Hello,

We build industrial robots and need a servo motor for one of their axes, with a holding brake and a resolver: 6,000 a year. Most go into new arms. The rest are shipped singly as spares, and one technician swaps them on site. So it may weigh 17.5 kg at most, its cable entry must arrive closed, the harness must unplug without a chance of mixing up the connections, and the motor must come off a gearbox undamaged after years in place.

It is rated at 14 N m and 3.8 kW, with peaks of 42 N m and a top speed of 3,000 rpm. The 0.5 kg pinion can push the shaft's tip sideways with 1,500 N. Our drive gives three phases at 400 V, 11 A continuous and 35 A peak, and has an input for winding temperature. The brake gets 24 V DC, which can sag by a tenth, and must hold the rated torque whenever that current is off. The measuring board feeds the resolver with 7 V at 4 kHz.

The gearbox has a 130 mm square face with a 95 mm bore 17 mm deep, then a 65 mm bore, and takes four M8 screws on a 145 mm circle from the motor's side. The shaft's tip stands 25 mm in front of that face. The pinion's shank has a 1:10 taper, 14 mm at the mouth, drawn in by an M8 screw. Gear oil splashes there. Behind the face the arm leaves a tunnel 145 mm square, and the motor may be 335 mm long overall. The harness comes from behind, with an M25 x 1.5 gland.

The robots are washed down, so we need IP67 once mounted, in any attitude, in air up to 40 °C.

This is a middle-priced product; cost counts, but a failure stops a production line. We expect a normal motor builder's shop: machining, grinding, winding, impregnation, balancing and test, with suppliers for castings, forgings, plastics, rubber, pressings, profiles, sintered parts, sheet metal and coatings.

Regards

The designer's answer:

**What the ratings mean inside the motor**

1. *Two working points.* 3,800 W / 14 N m = 271 rad/s, or 2,590 rpm. At 3,000 rpm the same power is 12.1 N m. The winding must cover both, and 42 N m for short times.

2. *Bearing loads.* The 1,500 N acts 30 mm ahead of the front bearing's middle, and the bearings stand 218 mm apart. The front one carries 1,500 x 248 / 218 = 1,710 N, the rear one 210 N.

**Torque from a 130 mm section**

3. *Twelve teeth, eight poles, one coil to a tooth.* A distributed winding would span a whole pole at each end, about 35 mm at mid-slot, and cross its neighbours. A tooth coil spans 10 mm and stands under 12 mm above the stack.

4. *Stack 120 outside, 70 bore, 112 long.* The rated shear at the bore is 14 / (2π x 0.035² x 0.112) = 16 kPa. An 80 mm stack would need 1.4 times the ampere-turns, so twice the copper heat for each millimetre of slot.

5. *One-piece laminations.* Twelve separate segments could be wound fuller, but their joints would have to keep the bore round. I accept a needle winding through 3.8 mm slot mouths, and its lower copper fill of 37%.

6. *30 turns of 1.32 wire, four coils in series, star.* I estimate 1.44 N m per ampere: 9.7 A rated and, as the iron begins to saturate, about 31 A peak. The estimated need at 42 N m and 3,000 rpm is 370 V. Three thermistors, one in each phase, feed the drive's temperature input.

7. *Surface magnets on two packs.* Twelve teeth and eight poles cog 24 times a turn, every 15 degrees. Offsetting the packs by half of that, 7.5 degrees, cancels the main ripple. A 0.4 mm glass band holds the magnets and leaves 0.6 mm of clear gap. At 3,000 rpm each 31 g magnet pulls about 97 N, which puts only 6 MPa into the band.

**Getting the heat out and keeping the stack tight**

8. *Stack shrunk into an extruded aluminium housing.* A cast barrel would need draft over 180 mm and four deep drilled bolt holes; the extrusion brings its bolt channels along. The fit is 0.2 mm tight. Aluminium outgrows the stack by 0.0014 mm a kelvin, so the loosest fit, 0.17 mm, lasts to about 140 °C. Heating to 180 °C opens it for assembly.

**Shaft, bearings and pinion**

9. *A 6206 in front, fixed; a 6204 behind, free to slide.* The front bearing takes thrust through a screwed retainer and a circlip. The rear one slides against a 90 N wave spring, so the shaft can grow. Directly in aluminium its seat would open by about 0.06 mm over 110 K and let the ring creep. A shrunk-in steel bush opens by about 0.035 mm, as its fit relaxes, and resists wear better.

10. *42CrMo4 shaft with a ground taper.* With the pinion's M8 screw at 25 kN and friction of 0.12, the taper holds about 110 N m against the 42 needed.

**Where the brake goes**

11. *Between the winding and the rear bearing wall.* Behind the bearing, the brake would fill the section, and the leads, which now run round the bearing's hub, would need a length of their own. The price is a brake that can't be changed without opening the motor and pulling the rear bearing.

12. *Six springs of 173 N, two friction faces.* 2 x 0.3 x 1,038 N x 0.0377 m = 23 N m. Friction can fall to 0.18 before the hold drops to 14 N m. I estimate the hot coil's pull at 21.6 V at 1,950 N across the 0.2 mm gap, against 1,040 N of springs.

**Sealing and taking it apart**

13. *Two die-cast shields and a cast cover.* Four M5 x 200 tie bolts clamp the shields on the housing. At 4 kN, plus 3 kN when the housing is warm, each sees 7,000 / 14.2 = 490 MPa, against the 940 of class 10.9. Their heads press the cast lugs with 7,000 / 25 = 280 MPa; creep in the heat, and whether washers are needed, must still be worked out. The pads of the section are set like a pinwheel: the long side holds a tie bolt, the short side a cover screw.

14. *Radial O-rings in the joints.* Those of the stator housing lie in its own bore, which leaves the shields' spigots about 2.5 mm thick and whole. The pilot's 3.5 mm ring is squeezed by 20% in the 95 mm bore. A fluororubber lip seal faces the oil.

15. *Two of the four flange holes are tapped M10.* The M8 screws pass through them, and two long M10 set screws jack the motor off later; the 16 mm head of an M10 cap screw would meet the housing. They would press on the mouths of the gearbox's M8 threads, so the technician first turns a short M8 set screw into each as a pad.

**Connections inside the 145 mm tunnel**

16. *Sockets under a hollow lid at the rear.* The tunnel leaves 7.5 mm on each side of the body, too little for side connectors. Three keyed sockets, for power, brake and resolver, snap into a plate beside the resolver. A two-way brake plug of the resolver's family would also enter the first pair of cells in the resolver's socket. So the brake's socket is of another family: its two pins stand in one chamber, and the plug's undivided tongue meets the wall between any other socket's cells. The lid carries the M25 entry, closed by a plug for shipping. Stator leads pass the brake in an open scallop, inside a sleeve, and go through a window in the bearing wall. An earth screw on a bare pad bonds the frame.

**Making**

- Shields, cover and lid: A380 die castings. They need draft, cored holes and 0.5 mm of stock on machined faces; paint is masked from fits.
- Stator housing: 6063 extrusion, sawn, bored and grooved.
- Laminations: M400-50A from progressive dies, bonded; 224 of each kind in a motor pay for the tools.
- Tooth insulators: moulded PPS-GF40, with draft on every wall.
- Shaft, bush, balance rings, brake body, spacers and end washer: turned; the shaft's seats and the bush are ground.
- Retainer, clamps, socket plate, brake disc and plates: stamped; the armature and backing plate are ground flat.
- Brake lining: pressed round the disc, then faced on both sides. Brake hub: sintered.
- Tie bolts: headed and rolled. Brake springs: coiled. Label: die cut.
- Bought: bearings, resolver, magnets, seals, wave spring, circlips, keys, dowels, sockets, slot paper, wire, thermistors, plug and short screws.

**Assembly**

1. Bond, insulate, wind and impregnate the stator; drop it into the hot housing.
2. Press rings and packs on the shaft, bond and band the magnets, balance, and fit the brake hub.
3. Slide the finished brake on to its hub, then press on the rear bearing by its inner ring while the shaft stands on its front shoulder. No press force passes through the balls.
4. Clamp the front bearing in its shield, set the stator on it, and guide the rotor in from the rear. The brake's 112 mm plates don't pass the 70 mm bore. Fit the front circlip through the empty seal seat.
5. Hand the power and brake sockets through the window, lower the rear housing with its bush and wave spring in place, and tighten the tie bolts and brake screws.
6. Fit resolver and sockets, turn the resolver's stator to zero and clamp it. Close cover and lid; add the seals and label.

For an exchange, the technician removes the lid, three plugs and four M8 screws.

**Check against the brief**

- 14 N m, 3.8 kW: to be tested. The winding loses about 170 W (0.6 ohm a phase, hot), the open brake's hot coil 25 W, and 4 kg of stator iron, at an estimated 15 W/kg, 60 W: 255 W, before the friction of bearings and seals. Some 0.12 m² of skin at 12 W/m²K and 60 K above air of 40 °C sheds about 90 W, so the gearbox must take the rest, 165 W or more. This is the main risk. Question to the buyer: how much heat can the gearbox take, and how warm does its face get? If it takes too little, a longer stack helps only a little: I estimate that 25 mm more would save some 20 W and use up nearly all of the 2 kg still free. Beyond that, the buyer must cool the motor or accept less continuous torque.
- 42 N m, 3,000 rpm, 400 V: not shown yet, as the estimated 370 V leaves only 7.5%. The voltage must be calculated with saturated iron before release, then tested.
- 11 A and 35 A: 9.7 A and 31 A by estimate; to be tested.
- Resolver supply: met, the bought resolver is rated 7 V, 4 kHz. Temperature input: open; the thermistors are 150 °C PTCs, and the buyer must say whether the drive reads these.
- Brake: holding 14 N m is met by calculation, with 23 N m, and still 20 N m if the springs are 10% weak and wear has opened the gap to 0.44 mm. Oil-free friction, opening when hot at 21.6 V, and emergency stops are to be tested.
- 1,500 N at the tip: met for strength, with 17 MPa of bending at the front bearing and, at a notch factor of 4, 60 MPa in its circlip groove, against a fatigue strength of 300 MPa or more; life is to be tested. At this load all the time, (19.5 / 1.71)³ million turns give about 8,200 h at 3,000 rpm. Grease life at an estimated 105 to 130 °C is to be tested. Both lives must first be worked out for the arm's real loads and hours, which I need from the buyer.
- Gearbox, pinion and gland interfaces: met. The 95 mm pilot is 15 mm long for 17 mm of bore, the 58 mm boss enters the 65 mm bore, and the tip's 25 mm, the 145 mm circle, the taper and the threads are as asked. The margin is thin at the two M10 threads: their core of about 8.4 mm leaves an M8 screw 0.2 mm a side, so the holes of flange and gearbox must agree within that.
- Length: met, 301.5 of 335 mm with plug. Tunnel: met, 130.1 of 145 mm over the label. Mass: met, 15.5 of 17.5 kg.
- IP67: to be tested on a gearbox, in every attitude; unmounted, the shaft end is not protected to that level.
- Closed entry: met by the plug. Connections that can't be mixed up: met by the sockets' sizes; plugs pushed in by force are to be tested. The brake plug's tongue is 5.2 mm long, and the cells for power and resolver are only 4.2 and 2.7 mm across. The brake's chamber is 2.2 mm wide, too narrow for the prongs of the other two plugs. The power plug's 4.2 mm prongs don't enter the resolver's cells, and the resolver plug's three columns, 3.5 mm apart, meet the walls of the power socket, which stand 5 mm apart.
- Removal without damage after years: to be tested, with the set screws as pads.
- Cost: not costed; that needs quotes for 6,000 a year.

design.py (build123d, millimetres) builds the pieces and their assembly, and ends with product, the parts list, where each made piece names the folder of its shop programs. Its other words: bodies: what moves as one, the first standing still; joins: how the copies of a body hold; joints: a tree, each at 0 in the pose drawn; after: joints that move first; stops: copies that meet at the end of a range; springs: their two ends; cables: drawn only; order: each copy with the way it comes from, and how far; show: about six seconds of the product at work; stands: false if it is held, hung or bolted down; mounted: what a wall, door or bench holds; part_of: the larger machine; in_place: wound, tied or threaded where it sits; yearly: how many are made in a year; spec: the ratings, loads, sizes and flows of such a product; drives: what moves each axis; tools: tool points with their payload. Part 1 of 3:

FILE: design.py
"""Robot axis servo motor, 14 N m, 3.8 kW, with spring brake and resolver.

The housing pieces and the shaft have the motor's axis as their z, pointing to the rear; their y is up."""
import math

from build123d import *


# ---------------------------------------------------------------- stations along the axis, from the flange face
SHAFT_TIP = -25
FLANGE_T = 16
HOUSING_L = 180
REAR_L = 50
COVER_L = 11
REAR_AT = FLANGE_T + HOUSING_L
COVER_AT = REAR_AT + REAR_L

# ---------------------------------------------------------------- the body's section: a circle with four pads, set like a pinwheel
WIDTH = 130
HALF = WIDTH / 2
PAD_LONG, PAD_LONG_R, PAD_LONG_BLEND = 44, 4, 2  # the side that holds a tie bolt
PAD_SHORT, PAD_SHORT_R, PAD_SHORT_BLEND = 39, 3.5, 6
TIE_XY = (-37, 59)
TIE_HEAD_D, TIE_HEAD_H, TIE_KEY = 8.5, 5, 4  # M5
TIE_L, TIE_SHANK_D, TIE_THREAD_L, TIE_SOCKET_DEEP = 200, 4.48, 16, 2.8  # class 10.9, set to 4 kN; the warm housing adds 3 kN
TIE_LUG = 10  # of the rear housing, under the bolt's head
TIE_POCKET_SIDE, TIE_POCKET_FLOOR = 30, 53
COVER_SCREW_XY = (32.5, 59)
COVER_LUG = 5
COVER_POCKET_SIDE, COVER_POCKET_FLOOR = 27.5, 52
PRY_X, PRY_W, PRY_T, PRY_DEEP = -22.5, 10, 1.2, 3
DOWEL_XY, DOWEL_D, DOWEL_L = (27.7, 61), 3, 10  # one in each joint
DOWEL_DEEP, DOWEL_PRESS_D, DOWEL_FREE_D, DOWEL_FREE_DEEP = 7, 2.98, 3.2, 3.5
LABEL_L, LABEL_W, LABEL_T, LABEL_AT, LABEL_OFF = 45, 33, 0.1, 148, 3.5
CLEAR = {3: 3.4, 4: 4.5, 5: 5.5, 8: 9}  # ISO 273, medium
PITCH = {3: 0.5, 4: 0.7, 5: 0.8, 8: 1.25, 10: 1.5, 25: 1.5}
STOCK = 0.5  # on the machined faces of the die castings
DRAFT, BODY_DRAFT, ROOT_R = 2, 0.7, 1
SAVER_XY, REAR_SAVER_XY, SAVER_D, SAVER_DEEP = (20.5, 60.4), (21.5, 59.2), 5.2, 22  # cored holes in the thick pads of the die castings
CORNER_SAVER_XY, CORNER_SAVER_D = (33, 57), 7.5
LUG_SAVERS_XY, LUG_SAVER_D = [(-28.7, 57.3), (-38.5, 50.5)], 4
CORED = {4: 3.1, 5: 3.9, 10: 8}  # the leads of tapped holes

# ---------------------------------------------------------------- joints of the housing: spigot and radial O-ring
# The stator housing holds the grooves of its two joints, so that the spigots which centre the bearings are whole; the cover has its own.
SPIGOT_L, SPIGOT_PLAY, COVER_PLAY = 7, 0.04, 0.12
CORD, GROOVE_AT, GROOVE_W, GROOVE_DEEP = 2, 2.3, 2.65, 1.5
JOINT_EDGE, RING_LEAD = 0.5, 1.4  # a chamfer; drawn out to 20 degrees where it passes the O-ring
HOUSING_JOINT_D, COVER_JOINT_D = 121, 117
HOUSING_GROOVE_D, COVER_GROOVE_D = HOUSING_JOINT_D + 2 * GROOVE_DEEP, COVER_JOINT_D - 2 * GROOVE_DEEP
SPIGOT_WALL, ROOM_TAPER = 2.5, 0.6  # the least wall; the cast room narrows from the spigot's end inward
HOUSING_ROOM_R, COVER_ROOM_R = (d / 2 - SPIGOT_WALL - ROOM_TAPER for d in (HOUSING_JOINT_D, COVER_GROOVE_D))

# ---------------------------------------------------------------- front shield
FLANGE_CORNER_D, FLANGE_BLEND, FLANGE_EDGE = 165, 8, 0.8
MOUNT_CIRCLE, MOUNT_MOUTH_D = 145, 10.6
JACK_D = 10  # two opposite holes are tapped M10, to jack the motor off its gearbox; the M8 screws pass through
PILOT_D, PILOT_L = 95, 15  # h7
PILOT_RING_AT, PILOT_CORD, PILOT_GROOVE_D, PILOT_GROOVE_W = -7, 3.5, 89.4, 4.8  # 20% squeeze in the gearbox's bore
PILOT_RING_D = 89
RECESS_D, RECESS_FLOOR = 78, -7
BOSS_D, BOSS_TIP = 58, -18
SEAL_D, SEAL_OD, SEAL_W, SEAL_SEAT = 28, 52, 7, -7.5  # DIN 3760, seat
FRONT_BEARING, FRONT_BEARING_AT = (30, 62, 16, 40), -3  # 6206: bore, outside, width, inner ring
RETAINER_AT = FRONT_BEARING_AT + FRONT_BEARING[2]
NIP = 0.15  # a clamped ring stands proud of its seat by more than its width may fall short
RETAINER_OD, RETAINER_ID, RETAINER_T, RETAINER_R = 86, 54, 3, 36.5
FRONT_WALL, FRONT_FLOOR, RIB_T, BOSS_PAD_D = 4, -3.5, 3, 9
FLANGE_CORED_TO, HEAD_WELL_D, HEAD_WELL_FLOOR = 4, 17.5, 6.5  # spot-faced for the mounting screws' washers, ISO 7089 M8
FLANGE_SAVERS = [((34.7, 59), 8), ((37, 51.5), 4)]  # place and diameter
TIE_TAP = 11.5  # M5
RETAINER_SCREW_L, RETAINER_TAP = 12, 10.5  # M4, set to 2.5 kN

# ---------------------------------------------------------------- stator
LAM_T = 0.5
STACK_AT, STACK_L = 36, 112
LAMS = round(STACK_L / LAM_T)
STACK_MID, STACK_END = STACK_AT + STACK_L / 2, STACK_AT + STACK_L
# The housing is shrunk on at 180 C. The fit loses 0.0014 a kelvin: at its loosest, 0.17, it lasts to 144 C of the housing and holds 300 N m at 120 C.
STATOR_D, STATOR_BORE, SHRINK, EXTRUDED_BORE = 120, 70, 0.2, 117
STOP_RELIEF_D, STOP_RELIEF_W = 120.6, 1.1
CORE_CHANNEL_D = 5  # evens the housing's wall on the short side of its pads
TEETH, TOOTH_W, TOOTH_NECK, SLOT_FLOOR, SLOT_BACK, SLOT_MOUTH, TIP_T, SLOT_R = 12, 10, 37, 53, 54.4, 3.8, 1.1, 0.5
TOOTH_STEP = 360 / TEETH
PEG_AT, PEG_HOLE, PEG_L = 56.5, 2.5, 3
# From wire to iron it is 3 or more on every way: the liner's cuff laps the insulators all round the slot, and the wedge laps the liner at the mouth.
LINER_T, LINER_FROM, CUFF_L, CUFF_PLAY = 0.25, 35.6, 3, 0.05
WEDGE_T, WEDGE_W, WEDGE_OUT = 0.35, 8.2, 8  # its stem parts the two phases of a slot
GUIDE_T, GUIDE_H, SADDLE_R = 1.5, 12, 1.5
SADDLE_H = CUFF_L + SADDLE_R
INNER_GUIDE_FROM, INNER_GUIDE_W, OUTER_GUIDE_W, INSULATOR_BACK, FOOT_W = 35.3, 12.6, 24, 58, 12
COIL_FROM, COIL_TO, COIL_INSIDE, NEEDLE_GAP = 37.3, 52.6, 10.6, 3.2  # for a winding needle 3 wide
THERMISTOR, THERMISTOR_R = (4, 6, 2), 49.5

# ---------------------------------------------------------------- rotor
POLES, SKEW, CORE_FLAT, CORE_BORE, CORE_PRESS = 8, 7.5, 29.5, 35, 0.06
CORE_HOLE_D, CORE_HOLE_R, NIB_H, NIB_PLAY = 7, 24, 0.8, 0.1
PACK_L = STACK_L / 2  # two bonded packs, each stacked to its height within 0.25
TONGUE_W, TONGUE_R, CORE_KEYWAY_W, CORE_KEYWAY_FLOOR = 5.9, 16.2, 6, 16  # clocks the packs on the shaft
MAGNET_W, MAGNET_T, MAGNET_EDGE, MAGNET_END_PLAY = 21, 4.5, 1.5, 0.5
MAGNET_L = PACK_L - MAGNET_END_PLAY
ROTOR_D, BAND_T, BAND_LAP = 2 * (CORE_FLAT + MAGNET_T), 0.4, 3
BALANCE_T, BALANCE_BORE = 5, CORE_BORE - 0.03  # 0.09 tight, of which heat takes 0.03

# ---------------------------------------------------------------- rear housing: brake before its wall, bearing and resolver behind
WALL_AT, WALL_T = 19, 3  # these from the housing's joint face
FLOOR = WALL_AT + WALL_T
BRAKE_SEAT, BRAKE_BOSS_TOP = 16, 26
REAR_BEARING, REAR_BEARING_AT = (20, 47, 14, 28.6), 216  # 6204
# The bearing slides in a steel bush. The bush is shrunk in, which closes its bore to G6; the brake's pilot enters the same seat.
BUSH_SEAT_D, BUSH_SHRINK, BUSH_PLAY, BUSH_L = 53, 0.09, 0.065, 17.2
WAVE_OD, WAVE_ID, WAVE_T, WAVE_H = 46.6, 39.2, 0.6, 2.2  # as fitted; 3.9 high when free
WAVE_AT = REAR_BEARING_AT + REAR_BEARING[2]
REAR_BOSS_D, REAR_BOSS_TOP, LEDGE_BORE, REAR_ROOM_R = 62, 39.5, 32.6, 57.4
LEAD_ANGLE, LEAD_R = 180, 48.6  # the leads' way past the brake
WINDOW_FROM, WINDOW_TO, WINDOW_W, WINDOW_R = 34.5, 53, 24, 4  # in the wall; the sockets pass through it on their leads
COVER_SCREW_L, COVER_TAP = 14, 10.5  # M4

# ---------------------------------------------------------------- brake
# 6 x 173 N on two faces of 37.7 mean radius: 23 N m with the lining's least friction of 0.3 hot, and still 14 N m at 0.18.
# At 150 C and 21.6 V the coil pulls 1950 N across 0.2 and 1200 N across 0.4. It lifts the springs up to a gap of 0.44, even if they are 10% strong.
# Spacers, armature and the lined disc, which is faced as one, hold the new gap within 0.05: 0.19 or more is left for wear.
BRAKE_AT = REAR_AT + BRAKE_SEAT  # its back; it faces the front
PLATE_D, PLATE_CORNER = 112, 4
BRAKE_D, BRAKE_BORE, BRAKE_L, BRAKE_PILOT_L, BRAKE_CIRCLE_R = 108, 30, 25, 2.5, 47.5
POT_ID, POT_OD, POT_DEEP, BRAKE_COIL_L, COIL_EXIT_D, COIL_EXIT_R = 60, 81, 18, 17, 4, 38
AIR_GAP, ARMATURE_T, ARMATURE_BORE, LINING_T, DISC_T, BACKING_T, BACKING_BORE = 0.2, 7.8, 35, 2, 2, 4.9, 48
DISC_D, LINING_ID, LINING_OD, ANCHORS, ANCHOR_D, ANCHOR_R = 82, 65, 85, 12, 4, 35.5
SPACER_D, SPACER_BORE, SPACER_PLAY = 8, 5.3, 0.25
SPACER_L = AIR_GAP + ARMATURE_T + 2 * LINING_T + DISC_T
GUIDE_ANGLES = [60, 180, 300]  # from the leads' way
FIXING_ANGLES = [a - 30 for a in GUIDE_ANGLES]
SPRING_ANGLES = [a + side * 15 for a in GUIDE_ANGLES for side in (-1, 1)]
SPRING_OD, SPRING_WIRE, SPRING_COILS, SPRING_FREE, POCKET_D, POCKET_DEEP = 10, 1.8, 5.5, 22.1, 10.5, 17
SPRING_L = POCKET_DEEP + AIR_GAP
BRAKE_SCREW_L, GUIDE_TAP, FIXING_SCREW_L, FIXING_TAP = 25, 8, 20, 11.5  # M5
SCALLOP_W, SCALLOP_FROM = 12, 44
SLEEVE_BORE, SLEEVE_WALL, SLEEVE_L = 8, 0.5, 45  # holds the stator's leads straight, and guards them along the whole brake
SPLINES, SPLINE_ROOT, SPLINE_TIP, SPLINE_W, SPLINE_PLAY = 16, 19, 22, 4, 0.1
HUB_AT, HUB_BORE, HUB_L = 156, 25, 22  # its end stays clear of the armature when the lining is worn
KEY_W, KEY_H, KEY_L, KEY_IN_SHAFT, KEY_IN_HUB = 8, 7, 20, 4, 3.3  # DIN 6885 A
KEY_PRESS = 0.02  # P9
ARMATURE_AT = BRAKE_AT - BRAKE_L - AIR_GAP
DISC_AT = ARMATURE_AT - ARMATURE_T - LINING_T - DISC_T

# ---------------------------------------------------------------- resolver and connection room
RESOLVER_SEAT, SOCKET_PAD, EARTH_PAD = 38, 40.5, 27  # from the housing's joint face
RESOLVER_AT = REAR_AT + RESOLVER_SEAT
RESOLVER_D, RESOLVER_RIM, RESOLVER_BODY_D, RESOLVER_L = 36.8, 8, 32, 16  # size 15
RESOLVER_ROTOR_D, RESOLVER_GAP, RESOLVER_BORE, RESOLVER_BOSS_D = 22, 0.3, 12, 44
TAIL_KEY_W, TAIL_KEY_L, TAIL_KEY_IN_SHAFT, TAIL_KEY_IN_HUB = 3, 10, 1.8, 1.4  # DIN 6885 A
RIM_TOP = RESOLVER_SEAT + RESOLVER_RIM - NIP
CLAMP_ANGLES = [30, 150, 270]
CLAMP_R, CLAMP_W, CLAMP_REACH, CLAMP_T, SMALL_BOSS_D = 22.5, 9, 6, 2.5, 7
SMALL_SCREW_L, SMALL_TAP = 8, 7  # M3, set to 0.6 kN
# The sockets snap into a steel plate that stands on two posts, under the cover's opening.
POWER, BRAKE, SIGNAL = (-3, 6, 5), (-18.75, 2, 3), (15.5, 6, 3.5)  # place across, ways, pitch
SOCKET_Y, SOCKET_H, SOCKET_FLANGE, SOCKET_BARB, SOCKET_PLAY = 38.5, 14, 1.5, 0.7, 0.1
SOCKET_PLATE_T, SOCKET_PLATE_L, SOCKET_PLATE_W, SOCKET_PLATE_CORNER, SOCKET_POST_X = 2, 73, 20.5, 8.5, 31
EARTH_R, EARTH_ANGLE, EARTH_HEADING, EARTH_SCREW_L, EARTH_FACE_D = 44, -20, 85, 10, 12  # M4, on a bare spot face
TERMINAL_T, WASHER_T, LOCK_WASHER_T = 1.6, 0.8, 1.2
END_WASHER_D, END_WASHER_T, END_SCREW_L = 17, 3, 12  # M4; the washer turns beside the cast rim of the cover's opening
SINK_D = {4: 8.96, 5: 11.2}  # ISO 10642

# ---------------------------------------------------------------- end cover, and the hollow oval lid over its opening
OVAL_Y, OVAL_SPAN = 36, 22  # middle, and the distance between its two centres
LID_R, LID_H, LID_EDGE, COVER_EDGE = 25.6, 15.5, 1.5, 1.2
PIP_XY, PIP_D, PIP_H = (-25, 21.5), 6, 3.5  # a small boss at the lid's foot
COVER_WALL, LID_WALL = 2.5, 2.5
ARC_SAVER_R, ARC_SAVER_W, ARC_SAVER_DEEP, ARC_SAVERS = 61, 2.6, 6, [(-21, 21), (38, 52)]  # from and to, in degrees
# With the lid off, the harness's plugs stand out of the opening, with 15 of finger room at their latches.
# The lid leaves 21 over the sockets for plugs and bends; the power plug's wires run straight into the gland.
OPENING_L, OPENING_W, OPENING_R, OPENING_RIM, OPENING_DEEP = 45, 41, 11, 5.5, 4
LID_RING_D, LID_RING_OUT, LID_GROOVE_W, LID_MOUTH = 52, 2.6, 2.5, 0.7  # the O-ring's bore; its groove and the lid's hollow lie so far outside the opening
LID_SCREW_X, LID_SCREW_L, LID_TAP, LID_LUG, LID_WELL_FROM, LID_WELL_R = 29.5, 12, 9.5, 3.5, 25, 23.2  # M4
SERRATED = (4.3, 8, 0.5)  # DIN 6798 A, M4: bites through the paint; lid and cover also meet on bare faces, which earths lid and gland
ENTRY_D, ENTRY_BOSS_D, ENTRY_BOSS_T, PLUG_SEAL_T = 25, 31, 6.5, 1.5  # M25 x 1.5 for the harness gland, EN 62444; each plug passes through

# ---------------------------------------------------------------- shaft
# The pinion's shank is drawn into a ground taper, 1:10 to DIN 254, by an M8 10.9 at 25 kN: 110 N m at a friction of 0.12.
STUB_D, STUB_END, STUB_BORE, STUB_BORE_L, STUB_TAPER, PINION_TAP = 25, -16, 14, 25, 1 / 10, 16  # taper and depths
TAPER_RELIEF_D, TAPER_RELIEF_W = 12.4, 2
TRACK_END, SHOULDER_D, NECK_D, BRAKE_NECK_D = -7, 38, 31, 24.6
SHAFT_END = RESOLVER_AT + RESOLVER_L - 0.5  # short of the resolver's end, so that the washer clamps it
BEARING_PRESS, SHAFT_PLAY = 0.012, 0.02  # k5; g6
FRONT_CLIP = (28.6, 1.6, 1.5, 5, 3.5, 4.2)  # DIN 471 30 x 1.5: groove, its width, thickness, lug, back, gap
HUB_CLIP = (23.9, 1.3, 1.2, 4.4, 3, 4.2)  # DIN 471 25 x 1.2
REAR_CLIP = (19, 1.3, 1.2, 4, 2.6, 3.6)  # DIN 471 20 x 1.2
HUB_CLIP_AT, REAR_CLIP_AT = HUB_AT + HUB_L, REAR_BEARING_AT + REAR_BEARING[2]
CENTRE_D, TAIL_TAP = 6, 10  # a centre hole with an M4 thread


# ================================================================ sketches and places that several pieces share
def tan(angle):
    return math.tan(math.radians(angle))


def polar(r, angle):
    return r * math.cos(math.radians(angle)), r * math.sin(math.radians(angle))


def turn(point, angle):
    """A point (x, y, ...) turned about the axis."""
    c, s = polar(1, angle)
    return (point[0] * c - point[1] * s, point[0] * s + point[1] * c, *point[2:])


def around(points, count):
    """Points repeated evenly round the axis."""
    return [turn(p, 360 * k / count) for k in range(count) for p in points]


def mirrored(points):
    """A whole outline from its half on one side of x."""
    return [*points, *[(p[0], -p[1], *p[2:]) for p in points[::-1]]]


def outline(points, plane=Plane.XY):
    """A closed outline through (x, y) or (x, y, corner radius)."""
    with BuildSketch(plane) as sketch:
        with BuildLine():
            Polyline(*[p[:2] for p in points], close=True)
        make_face()
        for x, y, radius in (p for p in points if len(p) > 2):
            fillet(sketch.vertices().sort_by_distance((x, y, 0))[0], radius)
    return sketch.sketch


def section(points):
    """Half a section through the axis, from (radius, z) or (radius, z, corner radius)."""
    return outline(points, Plane.XZ)


def tube(inside, outside, z0, z1):
    return section([(inside / 2, z0), (outside / 2, z0), (outside / 2, z1), (inside / 2, z1)])


def body_corners(pocket=False):
    """The corners of the top pad, from its short side to its long one, as (x, y, radius)."""
    short = [(PAD_SHORT, math.sqrt(HALF**2 - PAD_SHORT**2), PAD_SHORT_BLEND), (PAD_SHORT, HALF, PAD_SHORT_R)]
    step = [(-TIE_POCKET_SIDE, HALF, 2.5), (-TIE_POCKET_SIDE, TIE_POCKET_FLOOR, 3.5), (-PAD_LONG, TIE_POCKET_FLOOR, 1.8)]
    return short + (step if pocket else [(-PAD_LONG, HALF, PAD_LONG_R)]) + [(-PAD_LONG, math.sqrt(HALF**2 - PAD_LONG**2), PAD_LONG_BLEND)]


def body_outline(z, pocket=False, inset=0):
    pads = [[turn(p, 90 * k) for p in body_corners(pocket)] for k in range(4)]
    with BuildSketch(Plane.XY.offset(z)) as sketch:
        with BuildLine():
            for pad, following in zip(pads, pads[1:] + pads[:1]):
                Polyline(*[p[:2] for p in pad])
                RadiusArc(pad[-1][:2], following[0][:2], -HALF)
        make_face()
        for x, y, radius in sum(pads, []):
            fillet(sketch.vertices().sort_by_distance((x, y, 0))[0], radius)
        if inset:
            offset(amount=-inset)
    return sketch.sketch


def spigot_path(d, z, way, lead=RING_LEAD, play=SPIGOT_PLAY):
    """The turned outline of a spigot, from its end back to the joint face at z."""
    r = (d - play) / 2
    return [(r - JOINT_EDGE, z + way * SPIGOT_L), (r, z + way * (SPIGOT_L - lead)), (r, z)]


def joint_cut(path):
    """What is turned off a joint face and its spigot."""
    (tip_r, tip), (_, z) = path[0], path[-1]
    beyond = tip + math.copysign(1, tip - z)
    return section([(WIDTH, beyond), (tip_r, beyond), *path, (WIDTH, z)])


def ring_groove(z, way):
    """The stations of an O-ring's groove, from the joint face at z."""
    return z + way * GROOVE_AT, z + way * (GROOVE_AT + GROOVE_W)


def mouth(d, z, way, lead=JOINT_EDGE):
    """The turned outline of the bore that takes a spigot, from the face at z inward."""
    return [(d / 2 + JOINT_EDGE, z), (d / 2, z + way * lead), (d / 2, z + way * (SPIGOT_L + 1))]


def bore_cut(path, stock=0):
    """All inside a turned outline."""
    way = math.copysign(stock, path[0][1] - path[-1][1])
    start = [(0, path[0][1] + way), (path[0][0], path[0][1] + way)] if stock else [(0, path[0][1])]
    return section([*start, *path, (0, path[-1][1])])


def cone(d, z0, z1, draft=DRAFT):
    """A drafted round that is d across at z1 and wider at z0."""
    root = d / 2 + abs(z1 - z0) * tan(draft)
    with BuildPart() as taper:
        revolve(section([(0, z0), (root, z0), (d / 2, z1), (0, z1)]), Axis.Z)
    return taper.part


def pin(d, z0, z1, draft=DRAFT):
    """A core pin that is d across at its root z0."""
    return cone(d, z1, z0, -draft)


def saver(d, z0, z1, draft=DRAFT):
    """A blind core pin with a rounded tip."""
    with BuildPart() as core:
        revolve(section([(0, z0), (d / 2, z0), (d / 2 - abs(z1 - z0) * tan(draft), z1, 0.6), (0, z1)]), Axis.Z)
    return core.part


def flank(half, floor, top, draft):
    """One side of a cast boss or rib, from a foot that is sunk in the floor, round the root and up to its free edge."""
    way = math.copysign(1, top - floor)
    root, foot = half + abs(top - floor) * tan(draft), floor - way * 0.02
    return [(root + ROOT_R + 0.1, floor - way), (root + ROOT_R + 0.1, foot), (root, foot, ROOT_R), (half, top)]


def boss(d, floor, top, draft=DRAFT):
    side = flank(d / 2, floor, top, draft)
    with BuildPart() as post:
        revolve(section([(0, side[0][1]), *side, (0, top)]), Axis.Z)
    return post.part


def rib(r0, r1, floor, top):
    """A cast rib along x from r0 to r1."""
    side = flank(RIB_T / 2, floor, top, DRAFT)
    with BuildPart() as web:
        extrude(outline(side + [(-p[0], *p[1:]) for p in side[::-1]], Plane.YZ.offset(r0)), r1 - r0, dir=(1, 0, 0))
    return web.part


def drilled(d, z, way, deep, thread_deep=0):
    """A blind hole from the face at z with its drill point; with thread_deep, tapped to that depth."""
    core = (round(d - PITCH[d], 1) if thread_deep else d) / 2
    wall = [(d / 2, 0), (d / 2, thread_deep), (core, thread_deep)] if thread_deep else [(core, 0)]
    with BuildPart() as hole:
        revolve(section([(r, z + way * a) for r, a in [(0, 0), *wall, (core, deep), (0, deep + core / tan(70))]]), Axis.Z)
    return hole.part


def tap_drill_depth(d, thread_deep):
    return thread_deep + 2 * PITCH[d]


def tapped(d, z, way, thread_deep):
    return drilled(d, z, way, tap_drill_depth(d, thread_deep), thread_deep)


def through(d, z0, z1):
    with BuildPart() as hole:
        revolve(tube(0, d, z0, z1), Axis.Z)
    return hole.part


def opening(grow=0, z=0, y=OVAL_Y):
    """The outline of the cover's opening, larger by grow."""
    with BuildSketch(Plane.XY.offset(z)) as sketch:
        with Locations((0, y)):
            RectangleRounded(OPENING_L + 2 * grow, OPENING_W + 2 * grow, OPENING_R + grow)
    return sketch.sketch


def oval(r, z=0, y=OVAL_Y):
    with BuildSketch(Plane.XY.offset(z)) as sketch:
        with Locations((0, y)):
            SlotCenterToCenter(OVAL_SPAN, 2 * r)
    return sketch.sketch


TIES, COVER_SCREWS = around([TIE_XY], 4), around([COVER_SCREW_XY], 4)
SAVERS, REAR_SAVERS = (around([(x, y), (-x, y)], 4) for x, y in (SAVER_XY, REAR_SAVER_XY))
CORNER_SAVERS, LUG_SAVERS = around([CORNER_SAVER_XY], 4), around(LUG_SAVERS_XY, 4)
MOUNTS = around([polar(MOUNT_CIRCLE / 2, 45)], 4)
PLAIN_MOUNTS, JACKS = MOUNTS[::2], MOUNTS[1::2]
RETAINER_HOLES = around([polar(RETAINER_R, 45)], 4)
LEAD_XY, EARTH_XY = polar(LEAD_R, LEAD_ANGLE), polar(EARTH_R, EARTH_ANGLE)
GUIDES, FIXINGS, SPRINGS = ([polar(BRAKE_CIRCLE_R, a) for a in angles] for angles in (GUIDE_ANGLES, FIXING_ANGLES, SPRING_ANGLES))
BRAKE_BOSSES = [polar(BRAKE_CIRCLE_R, LEAD_ANGLE - a) for a in FIXING_ANGLES]
CLAMPS = [polar(CLAMP_R, a) for a in CLAMP_ANGLES]
SOCKET_SCREWS = [(side * SOCKET_POST_X, SOCKET_Y) for side in (-1, 1)]
LID_HOLES = [(side * LID_SCREW_X, 0) for side in (-1, 1)]
LID_SCREWS = [(x, OVAL_Y + y) for x, y in LID_HOLES]
DOWEL_DRILL_DEEP = DOWEL_DEEP + 1

# ================================================================ housing pieces
PILOT_GROOVE = (PILOT_RING_AT - PILOT_GROOVE_W / 2, PILOT_RING_AT + PILOT_GROOVE_W / 2)
PILOT_PATH = [(PILOT_D / 2 - 0.6, -PILOT_L), (PILOT_D / 2, 1 - PILOT_L), (PILOT_D / 2, 0)]
SEAL_PATH = [(SEAL_OD / 2 + 0.4, BOSS_TIP), (SEAL_OD / 2, BOSS_TIP + 1.1), (SEAL_OD / 2, SEAL_SEAT)]
FRONT_SPIGOT_PATH, FRONT_SEAT_TOP = spigot_path(HOUSING_JOINT_D, FLANGE_T, 1), RETAINER_AT - NIP
FRONT_SEAT_PATH = [(FRONT_BEARING[1] / 2 + 0.6, FRONT_SEAT_TOP), (FRONT_BEARING[1] / 2, FRONT_SEAT_TOP - 0.6), (FRONT_BEARING[1] / 2, FRONT_BEARING_AT)]
CORNER_PATH = [(FLANGE_CORNER_D / 2 - FLANGE_EDGE, FLANGE_T), (FLANGE_CORNER_D / 2 + FLANGE_EDGE, FLANGE_T - 2 * FLANGE_EDGE)]
MOUNT_MOUTH_L = (MOUNT_MOUTH_D - CORED[JACK_D]) / 2 + 0.2
FRONT_PARTING, FRONT_WEB_R = FLANGE_T + STOCK, 23
FLANGE_CORES = [(SAVERS, SAVER_D), (LUG_SAVERS, LUG_SAVER_D), *[(around([xy], 4), d) for xy, d in FLANGE_SAVERS], (TIES, CORED[5])]


def front_shield_casting():
    seal, seat, joint = SEAL_OD / 2, FRONT_BEARING[1] / 2, HOUSING_JOINT_D / 2
    top, end, web = RETAINER_AT + STOCK, FLANGE_T + SPIGOT_L, SEAL_SEAT + 1
    with BuildPart() as casting:
        with BuildSketch(Plane.XY.offset(FRONT_PARTING)) as flange:
            Rectangle(WIDTH, WIDTH)
            Circle(FLANGE_CORNER_D / 2, mode=Mode.INTERSECT)
            fillet(flange.vertices(), FLANGE_BLEND)
        extrude(amount=-FRONT_PARTING - STOCK, taper=1)
        chamfer(casting.edges().group_by(Axis.Z)[0], FLANGE_EDGE + STOCK)
        Cylinder(joint - 2, 4 * FLANGE_T, mode=Mode.SUBTRACT)
        revolve(section([
            (FRONT_WEB_R, web), (FRONT_WEB_R + 0.1, SEAL_SEAT - STOCK), (seal - 0.8, SEAL_SEAT - STOCK), (seal - 0.3, BOSS_TIP),  # seal seat
            (BOSS_D / 2, BOSS_TIP, 0.6), (BOSS_D / 2 + 0.6, RECESS_FLOOR, 1.5), (RECESS_D / 2 - 0.35, RECESS_FLOOR, 0.8), (RECESS_D / 2, -PILOT_L, 0.6),  # boss and recess
            (PILOT_D / 2 + 0.25, -PILOT_L), (PILOT_D / 2 + 0.55, -STOCK), (joint - 1, -STOCK), (joint - 1, FRONT_PARTING),  # pilot
            (joint + 0.6, FRONT_PARTING), (joint + 0.3, end), (HOUSING_ROOM_R + ROOM_TAPER, end, 0.8), (HOUSING_ROOM_R, FRONT_WALL, 2),  # spigot
            (PILOT_D / 2 - 1, FRONT_WALL, 3), (PILOT_D / 2 - 4.5, FRONT_FLOOR, 2), (seat + 5, FRONT_FLOOR, 2), (seat + 4.3, top),  # cored back
            (seat - 0.3, top), (seat - 0.9, FRONT_BEARING_AT + STOCK), (seat - 3.5, FRONT_BEARING_AT + STOCK), (seat - 3.7, web + 1, 0.8), (FRONT_WEB_R + 0.1, web + 1),  # bearing seat
        ]), Axis.Z)
        with PolarLocations(0, 8):
            add(rib(seat + 3, PILOT_D / 2, FRONT_FLOOR, RETAINER_AT - 2))
            add(rib(PILOT_D / 2, joint - 2, FRONT_WALL, RETAINER_AT - 2))
        with Locations(*RETAINER_HOLES):
            add(boss(BOSS_PAD_D - 1, FRONT_FLOOR, top))
            add(pin(CORED[4], top, top - 9, 3), mode=Mode.SUBTRACT)
        with Locations(*MOUNTS):
            add(saver(HEAD_WELL_D - STOCK, FRONT_PARTING, HEAD_WELL_FLOOR + STOCK), mode=Mode.SUBTRACT)
            add(pin(CORED[JACK_D], HEAD_WELL_FLOOR + STOCK, MOUNT_MOUTH_L), mode=Mode.SUBTRACT)
            add(pin(MOUNT_MOUTH_D + 2 * STOCK, -STOCK, MOUNT_MOUTH_L, 45), mode=Mode.SUBTRACT)
        for places, d in FLANGE_CORES:
            with Locations(*places):
                add(saver(d, FRONT_PARTING, FLANGE_CORED_TO), mode=Mode.SUBTRACT)
    return casting.part


def make_front_shield():
    with BuildPart() as shield:
        add(front_shield_casting())
        revolve(section([*PILOT_PATH, (WIDTH, 0), (WIDTH, -PILOT_L)]), Axis.Z, mode=Mode.SUBTRACT)
        revolve(tube(PILOT_GROOVE_D, WIDTH, *PILOT_GROOVE), Axis.Z, mode=Mode.SUBTRACT)
        revolve(bore_cut(SEAL_PATH), Axis.Z, mode=Mode.SUBTRACT)
        revolve(bore_cut(FRONT_SEAT_PATH), Axis.Z, mode=Mode.SUBTRACT)
        revolve(tube(0, RETAINER_OD, FRONT_SEAT_TOP, FLANGE_T), Axis.Z, mode=Mode.SUBTRACT)
        revolve(joint_cut(FRONT_SPIGOT_PATH), Axis.Z, mode=Mode.SUBTRACT)
        revolve(section([*CORNER_PATH, (CORNER_PATH[1][0], FLANGE_T)]), Axis.Z, mode=Mode.SUBTRACT)
        with Locations(*MOUNTS):
            add(through(HEAD_WELL_D, HEAD_WELL_FLOOR, FLANGE_T), mode=Mode.SUBTRACT)
        with Locations(*PLAIN_MOUNTS):
            add(through(CLEAR[8], 0, FLANGE_T), mode=Mode.SUBTRACT)
        with Locations(*JACKS):
            add(through(JACK_D, 0, FLANGE_T), mode=Mode.SUBTRACT)
        with Locations(*TIES):
            add(tapped(5, FLANGE_T, -1, TIE_TAP), mode=Mode.SUBTRACT)
        with Locations(*RETAINER_HOLES):
            add(tapped(4, FRONT_SEAT_TOP, -1, RETAINER_TAP), mode=Mode.SUBTRACT)
        with Locations(DOWEL_XY):
            add(drilled(DOWEL_PRESS_D, FLANGE_T, -1, DOWEL_DRILL_DEEP), mode=Mode.SUBTRACT)
    return shield.part


STATOR_SEAT_R = (STATOR_D - SHRINK) / 2
STATOR_STOP = STACK_END - FLANGE_T
HOUSING_FRONT_PATH = [*mouth(HOUSING_JOINT_D, 0, 1), (STATOR_SEAT_R, SPIGOT_L + 3), (STATOR_SEAT_R, STATOR_STOP)]
HOUSING_REAR_PATH = mouth(HOUSING_JOINT_D, HOUSING_L, -1)
HOUSING_GROOVES = [ring_groove(0, 1), ring_groove(HOUSING_L, -1)]


def housing_profile():
    with BuildSketch() as profile:
        add(body_outline(0))
        Circle(EXTRUDED_BORE / 2, mode=Mode.SUBTRACT)
        with Locations(*TIES):
            Circle(CLEAR[5] / 2, mode=Mode.SUBTRACT)
        with Locations(*COVER_SCREWS):
            Circle(CORE_CHANNEL_D / 2, mode=Mode.SUBTRACT)
    return profile.sketch


def make_stator_housing():
    with BuildPart() as housing:
        extrude(housing_profile(), HOUSING_L, dir=(0, 0, 1))
        revolve(bore_cut(HOUSING_FRONT_PATH), Axis.Z, mode=Mode.SUBTRACT)
        revolve(bore_cut(HOUSING_REAR_PATH), Axis.Z, mode=Mode.SUBTRACT)
        for groove in HOUSING_GROOVES:
            revolve(tube(0, HOUSING_GROOVE_D, *groove), Axis.Z, mode=Mode.SUBTRACT)
        revolve(tube(0, STOP_RELIEF_D, STATOR_STOP - STOP_RELIEF_W, STATOR_STOP), Axis.Z, mode=Mode.SUBTRACT)
        with Locations(DOWEL_XY):
            add(drilled(DOWEL_FREE_D, 0, 1, DOWEL_FREE_DEEP), mode=Mode.SUBTRACT)
            add(drilled(DOWEL_FREE_D, HOUSING_L, -1, DOWEL_FREE_DEEP), mode=Mode.SUBTRACT)
    return housing.part


WAVE_SEAT = WAVE_AT + WAVE_H - REAR_AT
RESOLVER_SEAT_R = RESOLVER_D / 2 + SHAFT_PLAY
RESOLVER_SEAT_PATH = [(RESOLVER_SEAT_R + 0.4, RIM_TOP), (RESOLVER_SEAT_R, RIM_TOP - 0.4), (RESOLVER_SEAT_R, RESOLVER_SEAT)]
REAR_SPIGOT_PATH, REAR_MOUTH_PATH = spigot_path(HOUSING_JOINT_D, 0, -1), mouth(COVER_JOINT_D, REAR_L, -1, RING_LEAD)
BUSH_SEAT_PATH = [(BUSH_SEAT_D / 2 + 0.8, BRAKE_SEAT), (BUSH_SEAT_D / 2, BRAKE_SEAT + 0.8), (BUSH_SEAT_D / 2, WAVE_SEAT)]
BRAKE_FACE_D, CLAMP_FACE_D = 2 * BRAKE_CIRCLE_R + BOSS_PAD_D + 3, 2 * CLAMP_R + CLAMP_W + 2


def window(z, grow=0):
    with BuildSketch(Plane.XY.offset(z)) as sketch:
        with PolarLocations((WINDOW_FROM + WINDOW_TO) / 2, 1, LEAD_ANGLE):
            RectangleRounded(WINDOW_TO - WINDOW_FROM + 2 * grow, WINDOW_W + 2 * grow, WINDOW_R + grow)
    return sketch.sketch


def rear_housing_casting():
    joint, room, bush, hub, collar = HOUSING_JOINT_D / 2, REAR_ROOM_R, BUSH_SEAT_D / 2, REAR_BOSS_D / 2, RESOLVER_BOSS_D / 2
    seat, rim, end, ledge = BRAKE_SEAT - STOCK, RIM_TOP + STOCK, REAR_L + STOCK, LEDGE_BORE / 2
    with BuildPart() as casting:
        extrude(body_outline(-STOCK, pocket=True), end + STOCK, dir=(0, 0, 1), taper=BODY_DRAFT)
        extrude(body_outline(-STOCK), TIE_LUG + STOCK, dir=(0, 0, 1), taper=BODY_DRAFT)
        revolve(section([(0, -STOCK), (joint + 0.6, -STOCK), (joint + 0.3, -SPIGOT_L), (0, -SPIGOT_L)]), Axis.Z)  # spigot
        revolve(section([
            (0, -SPIGOT_L), (HOUSING_ROOM_R + ROOM_TAPER, -SPIGOT_L), (HOUSING_ROOM_R, WALL_AT, 1.5), (hub + 0.3, WALL_AT, 1.5), (hub, seat),  # brake room and seat
            (bush - 0.3, seat), (bush - 0.9, WAVE_SEAT - STOCK), (ledge, WAVE_SEAT - STOCK), (ledge + 0.15, RESOLVER_SEAT + STOCK),  # bush's seat
            (RESOLVER_SEAT_R - 0.7, RESOLVER_SEAT + STOCK), (RESOLVER_SEAT_R - 0.3, rim), (collar, rim), (collar + 0.3, REAR_BOSS_TOP, 1),  # resolver seat
            (hub, REAR_BOSS_TOP, 2), (hub + 0.6, FLOOR, 1.5), (room, FLOOR, 1.5), (room + 0.75, end), (0, end),  # connection room
        ]), Axis.Z, mode=Mode.SUBTRACT)
        with Locations(*BRAKE_BOSSES):
            add(boss(BOSS_PAD_D + 1, WALL_AT, seat))
            add(boss(BOSS_PAD_D + 1, FLOOR, BRAKE_BOSS_TOP))
        with PolarLocations(0, 3, LEAD_ANGLE - FIXING_ANGLES[0]):
            add(rib(hub - 1, room + 1, FLOOR, BRAKE_BOSS_TOP - 1))
        with Locations(*BRAKE_BOSSES):
            add(pin(CLEAR[5] - 0.3, seat, BRAKE_BOSS_TOP, 3), mode=Mode.SUBTRACT)
        with Locations(*CLAMPS):
            add(cone(SMALL_BOSS_D, REAR_BOSS_TOP - 1, rim))
        with Locations(*SOCKET_SCREWS):
            add(boss(SMALL_BOSS_D, FLOOR, SOCKET_PAD, 1.5))
        with Locations(EARTH_XY):
            add(boss(BOSS_PAD_D, FLOOR, EARTH_PAD + STOCK))
        extrude(window(FLOOR), -WALL_T, taper=-5, mode=Mode.SUBTRACT)
        with Locations(*SAVERS):
            add(saver(SAVER_D, -STOCK, SAVER_DEEP - STOCK, 1.5), mode=Mode.SUBTRACT)
        with Locations(*REAR_SAVERS):
            add(saver(SAVER_D, end, end - SAVER_DEEP, 1.5), mode=Mode.SUBTRACT)
        with Locations(*CORNER_SAVERS):
            add(saver(CORNER_SAVER_D, -STOCK, REAR_L - COVER_TAP - 3.5, 1.4), mode=Mode.SUBTRACT)
        with Locations(*LUG_SAVERS):
            add(saver(LUG_SAVER_D, -STOCK, TIE_LUG - 3, 3), mode=Mode.SUBTRACT)
        with Locations(*COVER_SCREWS):
            add(pin(CORED[4], end, end - COVER_TAP), mode=Mode.SUBTRACT)
        with Locations(*TIES):
            add(pin(CLEAR[5] - 0.3, -STOCK, TIE_LUG, 3), mode=Mode.SUBTRACT)
    return casting.part


def make_rear_housing():
    with BuildPart() as housing:
        add(rear_housing_casting())
        revolve(joint_cut(REAR_SPIGOT_PATH), Axis.Z, mode=Mode.SUBTRACT)
        revolve(tube(0, BRAKE_FACE_D, 0, BRAKE_SEAT), Axis.Z, mode=Mode.SUBTRACT)
        revolve(bore_cut(BUSH_SEAT_PATH), Axis.Z, mode=Mode.SUBTRACT)
        revolve(tube(0, 2 * WIDTH, REAR_L, REAR_L + 1), Axis.Z, mode=Mode.SUBTRACT)
        revolve(section([*REAR_MOUTH_PATH, (REAR_ROOM_R, REAR_MOUTH_PATH[-1][1]), (REAR_ROOM_R, REAR_L)]), Axis.Z, mode=Mode.SUBTRACT)
        revolve(tube(0, CLAMP_FACE_D, RIM_TOP, REAR_L), Axis.Z, mode=Mode.SUBTRACT)
        revolve(bore_cut(RESOLVER_SEAT_PATH), Axis.Z, mode=Mode.SUBTRACT)
        with Locations(*TIES):
            add(through(CLEAR[5], 0, TIE_LUG), mode=Mode.SUBTRACT)
        with Locations(*BRAKE_BOSSES):
            add(through(CLEAR[5], BRAKE_SEAT, BRAKE_BOSS_TOP), mode=Mode.SUBTRACT)
        with Locations(*COVER_SCREWS):
            add(tapped(4, REAR_L, -1, COVER_TAP), mode=Mode.SUBTRACT)
        with Locations(*CLAMPS):
            add(tapped(3, RIM_TOP, -1, SMALL_TAP), mode=Mode.SUBTRACT)
        with Locations(*SOCKET_SCREWS):
            add(tapped(3, SOCKET_PAD, -1, SMALL_TAP), mode=Mode.SUBTRACT)
        with Locations(EARTH_XY):
            add(through(EARTH_FACE_D, EARTH_PAD, EARTH_PAD + STOCK), mode=Mode.SUBTRACT)
            add(through(4, WALL_AT, EARTH_PAD), mode=Mode.SUBTRACT)
        with Locations(DOWEL_XY):
            add(drilled(DOWEL_PRESS_D, 0, 1, DOWEL_DRILL_DEEP), mode=Mode.SUBTRACT)
            add(drilled(DOWEL_PRESS_D, REAR_L, -1, DOWEL_DRILL_DEEP), mode=Mode.SUBTRACT)
    return housing.part


BUSH_D, BUSH_BORE, BUSH_EDGE, BUSH_LEAD = BUSH_SEAT_D + BUSH_SHRINK, REAR_BEARING[1] + BUSH_PLAY, 0.5, 0.8
BUSH_BORE_PATH = [(BUSH_BORE / 2 + BUSH_LEAD, 0), (BUSH_BORE / 2, BUSH_LEAD), (BUSH_BORE / 2, BUSH_L)]


def make_bearing_bush():
    with BuildPart() as bush:
        revolve(section([*BUSH_BORE_PATH, *step(BUSH_D, BUSH_L, -1, BUSH_EDGE, BUSH_EDGE), *step(BUSH_D, 0, 1, BUSH_EDGE, BUSH_EDGE)[::-1]]), Axis.Z)
    return bush.part


COVER_INSET = REAR_L * tan(BODY_DRAFT)  # flush with the rear housing's end
COVER_SPIGOT_PATH, COVER_GROOVE = spigot_path(COVER_JOINT_D, 0, -1, JOINT_EDGE, COVER_PLAY), ring_groove(0, -1)
LID_BOSS_TIP, OPENING_AT = COVER_L - LID_TAP - 3.5, COVER_L - OPENING_DEEP


def end_cover_casting():
    joint, roof, far = COVER_JOINT_D / 2, COVER_L - COVER_WALL, HALF + 5
    pocket = [(COVER_POCKET_SIDE, far), (COVER_POCKET_SIDE, COVER_POCKET_FLOOR, 3), (PAD_LONG, COVER_POCKET_FLOOR), (PAD_LONG, far)]
    slot = [(PRY_X - PRY_W / 2, far), (PRY_X - PRY_W / 2, HALF - PRY_DEEP, 1), (PRY_X + PRY_W / 2, HALF - PRY_DEEP, 1), (PRY_X + PRY_W / 2, far)]
    with BuildPart() as room:
        revolve(section([(0, -SPIGOT_L), (COVER_ROOM_R + ROOM_TAPER, -SPIGOT_L), (COVER_ROOM_R, roof, 1), (0, roof)]), Axis.Z)
        extrude(opening(OPENING_RIM, OPENING_AT), roof - OPENING_AT, taper=-10, mode=Mode.SUBTRACT)
        with Locations(*LID_SCREWS):
            add(cone(BOSS_PAD_D - 1, roof, LID_BOSS_TIP, 3), mode=Mode.SUBTRACT)
    with BuildPart() as casting:
        extrude(body_outline(-STOCK, True, COVER_INSET), COVER_L + STOCK, dir=(0, 0, 1), taper=1.5)
        chamfer(casting.edges().group_by(Axis.Z)[-1], COVER_EDGE, COVER_EDGE / 2)
        for k in range(4):
            extrude(outline([turn(p, 90 * k) for p in pocket], Plane.XY.offset(COVER_LUG)), COVER_L, dir=(0, 0, 1), taper=-DRAFT, mode=Mode.SUBTRACT)
            extrude(outline([turn(p, 90 * k) for p in slot], Plane.XY.offset(PRY_T)), PRY_T + STOCK, dir=(0, 0, -1), mode=Mode.SUBTRACT)
        extrude(oval(LID_R + 0.2, COVER_LUG - 1), COVER_L + STOCK - COVER_LUG + 1, taper=1.5)  # the lid's seat
        revolve(section([(0, -SPIGOT_L), (joint + 0.3, -SPIGOT_L), (joint + 0.6, -STOCK), (0, -STOCK)]), Axis.Z)  # spigot
        add(room.part, mode=Mode.SUBTRACT)
        with BuildSketch(Plane.XY.offset(-STOCK)):
            with PolarLocations(0, 4):
                for start, end in ARC_SAVERS:
                    SlotArc(Edge.make_circle(ARC_SAVER_R, start_angle=start, end_angle=end), ARC_SAVER_W)
        extrude(amount=ARC_SAVER_DEEP, taper=4, mode=Mode.SUBTRACT)
        extrude(opening(0, COVER_L + STOCK), -OPENING_DEEP - STOCK, taper=3, mode=Mode.SUBTRACT)
        with Locations(*LID_SCREWS):
            add(pin(CORED[4], COVER_L + STOCK, COVER_L - 8, 3), mode=Mode.SUBTRACT)
    return casting.part


def make_end_cover():
    with BuildPart() as cover:
        add(end_cover_casting())
        revolve(joint_cut(COVER_SPIGOT_PATH), Axis.Z, mode=Mode.SUBTRACT)
        revolve(tube(COVER_GROOVE_D, WIDTH, *COVER_GROOVE), Axis.Z, mode=Mode.SUBTRACT)
        extrude(oval(LID_R + 1, COVER_L), STOCK, mode=Mode.SUBTRACT)
        with BuildSketch(Plane.XY.offset(COVER_L)):  # the lid's O-ring
            add(opening(LID_RING_OUT + LID_GROOVE_W / 2))
            add(opening(LID_RING_OUT - LID_GROOVE_W / 2), mode=Mode.SUBTRACT)
        extrude(amount=-GROOVE_DEEP, mode=Mode.SUBTRACT)
        with Locations(*COVER_SCREWS):
            add(through(CLEAR[4], 0, COVER_LUG), mode=Mode.SUBTRACT)
        with Locations(*LID_SCREWS):
            add(tapped(4, COVER_L, -1, LID_TAP), mode=Mode.SUBTRACT)
        with Locations(DOWEL_XY):
            add(drilled(DOWEL_FREE_D, 0, 1, DOWEL_FREE_DEEP), mode=Mode.SUBTRACT)
    return cover.part


LID_ROOF = LID_H - LID_WALL


def lid_casting():
    with BuildPart() as casting:
        extrude(oval(LID_R, -STOCK, 0), LID_H + STOCK, taper=1)
        fillet(casting.edges().group_by(Axis.Z)[-1], LID_EDGE)
        with Locations(PIP_XY):
            add(cone(PIP_D, -STOCK, PIP_H))
        with BuildPart(mode=Mode.SUBTRACT) as hollow:
            extrude(opening(LID_MOUTH, -STOCK, 0), LID_ROOF + STOCK, taper=DRAFT)
            fillet(hollow.edges().group_by(Axis.Z)[-1], ROOT_R)
        add(boss(ENTRY_BOSS_D, LID_ROOF, LID_H - ENTRY_BOSS_T, 3))
        add(cone(ENTRY_BOSS_D, LID_H, LID_H + STOCK, 10))
        add(pin(ENTRY_D - 2, LID_H - ENTRY_BOSS_T, LID_H + STOCK, 3), mode=Mode.SUBTRACT)
        with BuildSketch(Plane.XY.offset(LID_H)) as wells:
            add(oval(LID_WELL_R, y=0))
            Rectangle(2 * LID_WELL_FROM, WIDTH, mode=Mode.SUBTRACT)
            fillet([v for v in wells.vertices() if abs(v.Y) > 1], 2)
        extrude(amount=LID_LUG - LID_H, taper=DRAFT, mode=Mode.SUBTRACT)
        with Locations(*LID_HOLES):
            add(cone(CLEAR[4], -STOCK, LID_LUG, 4), mode=Mode.SUBTRACT)
    return casting.part


def make_lid():
    with BuildPart() as lid:
        add(lid_casting())
        add(through(WIDTH, -STOCK, 0), mode=Mode.SUBTRACT)
        add(through(WIDTH, LID_H, LID_H + STOCK), mode=Mode.SUBTRACT)
        add(through(ENTRY_D, 0, LID_H), mode=Mode.SUBTRACT)
    return lid.part


TIE_HEAD = [(TIE_SHANK_D / 2, 0), (TIE_HEAD_D / 2, 0, 0.3), (TIE_HEAD_D / 2, TIE_HEAD_H, 0.6), (0, TIE_HEAD_H)]

def make_tie_bolt():
    """The shank is the thread's rolling blank."""
    runout = TIE_THREAD_L - TIE_L
    with BuildPart() as bolt:
        revolve(section([(0, -TIE_L), (2.5, -TIE_L), (2.5, runout), (TIE_SHANK_D / 2, runout), *TIE_HEAD]), Axis.Z)
        with BuildSketch(Plane.XY.offset(TIE_HEAD_H)):
            RegularPolygon(TIE_KEY / 2, 6, major_radius=False)
        extrude(amount=-TIE_SOCKET_DEEP, mode=Mode.SUBTRACT)
    return bolt.part


LABEL_OUTLINE = [(x * LABEL_L / 2, y * LABEL_W / 2, 1) for x, y in ((1, 1), (-1, 1), (-1, -1), (1, -1))]


def make_rating_label():
    with BuildPart() as label:
        extrude(outline(LABEL_OUTLINE), LABEL_T, dir=(0, 0, 1))
    return label.part


def make_bearing_retainer():
    with BuildPart() as retainer:
        with BuildSketch():
            Circle(RETAINER_OD / 2)
            Circle(RETAINER_ID / 2, mode=Mode.SUBTRACT)
            with Locations(*RETAINER_HOLES):
                Circle(CLEAR[4] / 2, mode=Mode.SUBTRACT)
        extrude(amount=RETAINER_T)
    return retainer.part


# ================================================================ stator
def slot_outline(inset=0):
    """One winding slot about +x, open to the bore; with inset, the room inside a liner of that thickness."""
    half = TOOTH_STEP / 2
    neck, floor = (turn((x, TOOTH_W / 2 + inset), -half) for x in (TOOTH_NECK + inset / 2, SLOT_FLOOR - inset))
    side = [(STATOR_BORE / 2 - 2, -SLOT_MOUTH / 2 + inset), (STATOR_BORE / 2 + TIP_T + inset, -SLOT_MOUTH / 2 + inset), (*neck, SLOT_R), (*floor, SLOT_R)]
    c, s = polar(1, half)
    return mirrored([*side, (SLOT_BACK - inset, ((SLOT_BACK - inset) * c - SLOT_FLOOR + inset) / s)])


PEG_HOLES = around([(PEG_AT, 0)], TEETH)


def make_stator_lamination():
    """Twelve teeth in one ring, which is wound by a needle through the slots' mouths."""
    with BuildPart() as lamination:
        with BuildSketch():
            Circle(STATOR_D / 2)
            Circle(STATOR_BORE / 2, mode=Mode.SUBTRACT)
            with PolarLocations(0, TEETH, TOOTH_STEP / 2):
                add(outline(slot_outline()), mode=Mode.SUBTRACT)
            with Locations(*PEG_HOLES):
                Circle(PEG_HOLE / 2, mode=Mode.SUBTRACT)
        extrude(amount=LAM_T)
    return lamination.part


def make_slot_liner():
    with BuildPart() as liner:
        with BuildSketch(Plane.XY.offset(-CUFF_L)):
            add(outline(slot_outline()))
            add(outline(slot_outline(LINER_T)), mode=Mode.SUBTRACT)
            Circle(LINER_FROM, mode=Mode.SUBTRACT)
        extrude(amount=STACK_L + 2 * CUFF_L)
    return liner.part


def behind_tip(y, inset=0):
    """The point at y on the sloping back of a tooth's tip, in the slot's frame."""
    (x0, y0), (x1, y1, _) = slot_outline(inset)[1:3]
    return x0 + (x1 - x0) * (y - y0) / (y1 - y0), y


def make_slot_wedge():
    """Paper folded to a T, pushed in after winding: its wings shut the mouth, and its doubled stem stands between the two coils."""
    root, tip = slot_outline(LINER_T)[1], behind_tip(-WEDGE_W / 2, LINER_T)
    wing = [root, tip, (tip[0] + WEDGE_T, tip[1]), (root[0] + WEDGE_T, root[1])]
    with BuildPart() as wedge:
        with BuildSketch(Plane.XY.offset(-WEDGE_OUT)):
            add(outline(mirrored([*wing, (root[0] + WEDGE_T, -WEDGE_T), (SLOT_BACK - LINER_T - CUFF_PLAY, -WEDGE_T)])))
        extrude(amount=STACK_L + 2 * WEDGE_OUT)
    return wedge.part


def make_tooth_insulator():
    """Stands on a tooth's end, inside the liners' cuffs: two saddle walls round a window, and a guide on either side of the coil."""
    saddle, lean = TOOTH_W / 2 - CUFF_PLAY, SADDLE_H * tan(1)
    inner, outer = TOOTH_NECK - GUIDE_T / 2, SLOT_FLOOR + CUFF_PLAY + GUIDE_T / 2
    (x0, y0), neck, wing = turn(slot_outline()[1], TOOTH_STEP / 2), TOOTH_NECK - CUFF_PLAY, INNER_GUIDE_W / 2
    back = neck + (x0 - TOOTH_NECK) * (wing - saddle) / (y0 - saddle) - CUFF_PLAY
    tip = mirrored([(INNER_GUIDE_FROM, -wing / 2), (math.sqrt(INNER_GUIDE_FROM**2 - wing**2), -wing), (back, -wing), (neck, -saddle)])
    with BuildPart() as insulator:
        for side in (-1, 1):
            wall = [(saddle, 0), (saddle - lean, SADDLE_H, SADDLE_R), (saddle - SADDLE_R - 0.3, SADDLE_H), (saddle - SADDLE_R - 0.3 - lean, 0)]
            extrude(outline([(side * p[0], *p[1:]) for p in wall], Plane.YZ.offset(inner)), outer - inner, dir=(1, 0, 0))
        extrude(outline(tip), GUIDE_H, dir=(0, 0, 1), taper=1)
        with BuildSketch():
            with Locations((outer, 0)):
                RectangleRounded(GUIDE_T, OUTER_GUIDE_W, 0.5)
        extrude(amount=GUIDE_H, taper=1)
        foot = [(outer, -FOOT_W / 2), (INSULATOR_BACK, -FOOT_W / 4, 1.5), (INSULATOR_BACK, FOOT_W / 4, 1.5), (outer, FOOT_W / 2)]
        extrude(outline(foot), GUIDE_T, dir=(0, 0, 1), taper=1)
        with Locations((PEG_AT, 0)):
            add(cone(PEG_HOLE - 0.3, 0, -PEG_L, 1))
    return insulator.part


def coil_build(r):
    """How thick the winding lies at the radius r: up to the gap for the winding needle."""
    return r * tan(TOOTH_STEP / 2) - NEEDLE_GAP / 2 - COIL_INSIDE / 2


def make_coil():
    """30 turns of 1.32 wire, in room for 37; its copper fills 37% of the slot. Drawn as its envelope"""
    long = STACK_L + 2 * SADDLE_H
    with BuildPart() as coil:
        for r in (COIL_FROM, COIL_TO):
            with BuildSketch(Plane.YZ.offset(r)):
                RectangleRounded(COIL_INSIDE + 2 * coil_build(r), long + 2 * coil_build(r), SADDLE_R + coil_build(r))
        loft(ruled=True)
        with BuildSketch(Plane.YZ):
            RectangleRounded(COIL_INSIDE, long, SADDLE_R)
        extrude(amount=STATOR_D, mode=Mode.SUBTRACT)
    return coil.part


def make_thermistor():
    with BuildPart() as bead:
        Box(*THERMISTOR, align=(Align.CENTER, Align.CENTER, Align.MIN))
        fillet(bead.edges().group_by(Axis.Z)[-1].filter_by(Axis.Y), 0.8)
    return bead.part


# ================================================================ rotor
CORE_HOLES = around([polar(CORE_HOLE_R, -SKEW / 2)], POLES)
NIB = MAGNET_W / 2 + NIB_PLAY
CORE_OUTLINE = around([turn(p, -SKEW / 2) for p in mirrored([(CORE_FLAT + NIB_H, -NIB - 0.3, 0.3), (CORE_FLAT, -NIB)])], POLES)


def core_bore():
    with BuildSketch() as bore:
        Circle(CORE_BORE / 2)
        with Locations((TONGUE_R, 0)):
            RectangleRounded(TONGUE_W, TONGUE_W, 0.5, align=(Align.MIN, Align.CENTER), mode=Mode.SUBTRACT)
    return bore.sketch


def make_rotor_lamination():
    """Eight flats for the magnets, between nibs that place them. The tongue lies half the skew off a pole, so that a pack turned over is skewed against the other."""
    with BuildPart() as lamination:
        with BuildSketch():
            add(outline(CORE_OUTLINE))
            add(core_bore(), mode=Mode.SUBTRACT)
            with Locations(*CORE_HOLES):
                Circle(CORE_HOLE_D / 2, mode=Mode.SUBTRACT)
        extrude(amount=LAM_T)
    return lamination.part


def make_magnet():
    w = MAGNET_W / 2
    with BuildPart() as magnet:
        with BuildSketch():
            with BuildLine():
                Polyline((MAGNET_EDGE, w), (0, w), (0, -w), (MAGNET_EDGE, -w))
                ThreePointArc((MAGNET_EDGE, -w), (MAGNET_T, 0), (MAGNET_EDGE, w))
            make_face()
        extrude(amount=MAGNET_L)
    return magnet.part


def make_magnet_band():
    with BuildPart() as band:
        revolve(tube(ROTOR_D, ROTOR_D + 2 * BAND_T, 0, STACK_L + 2 * BAND_LAP), Axis.Z)
    return band.part


BALANCE_EDGE = 0.5
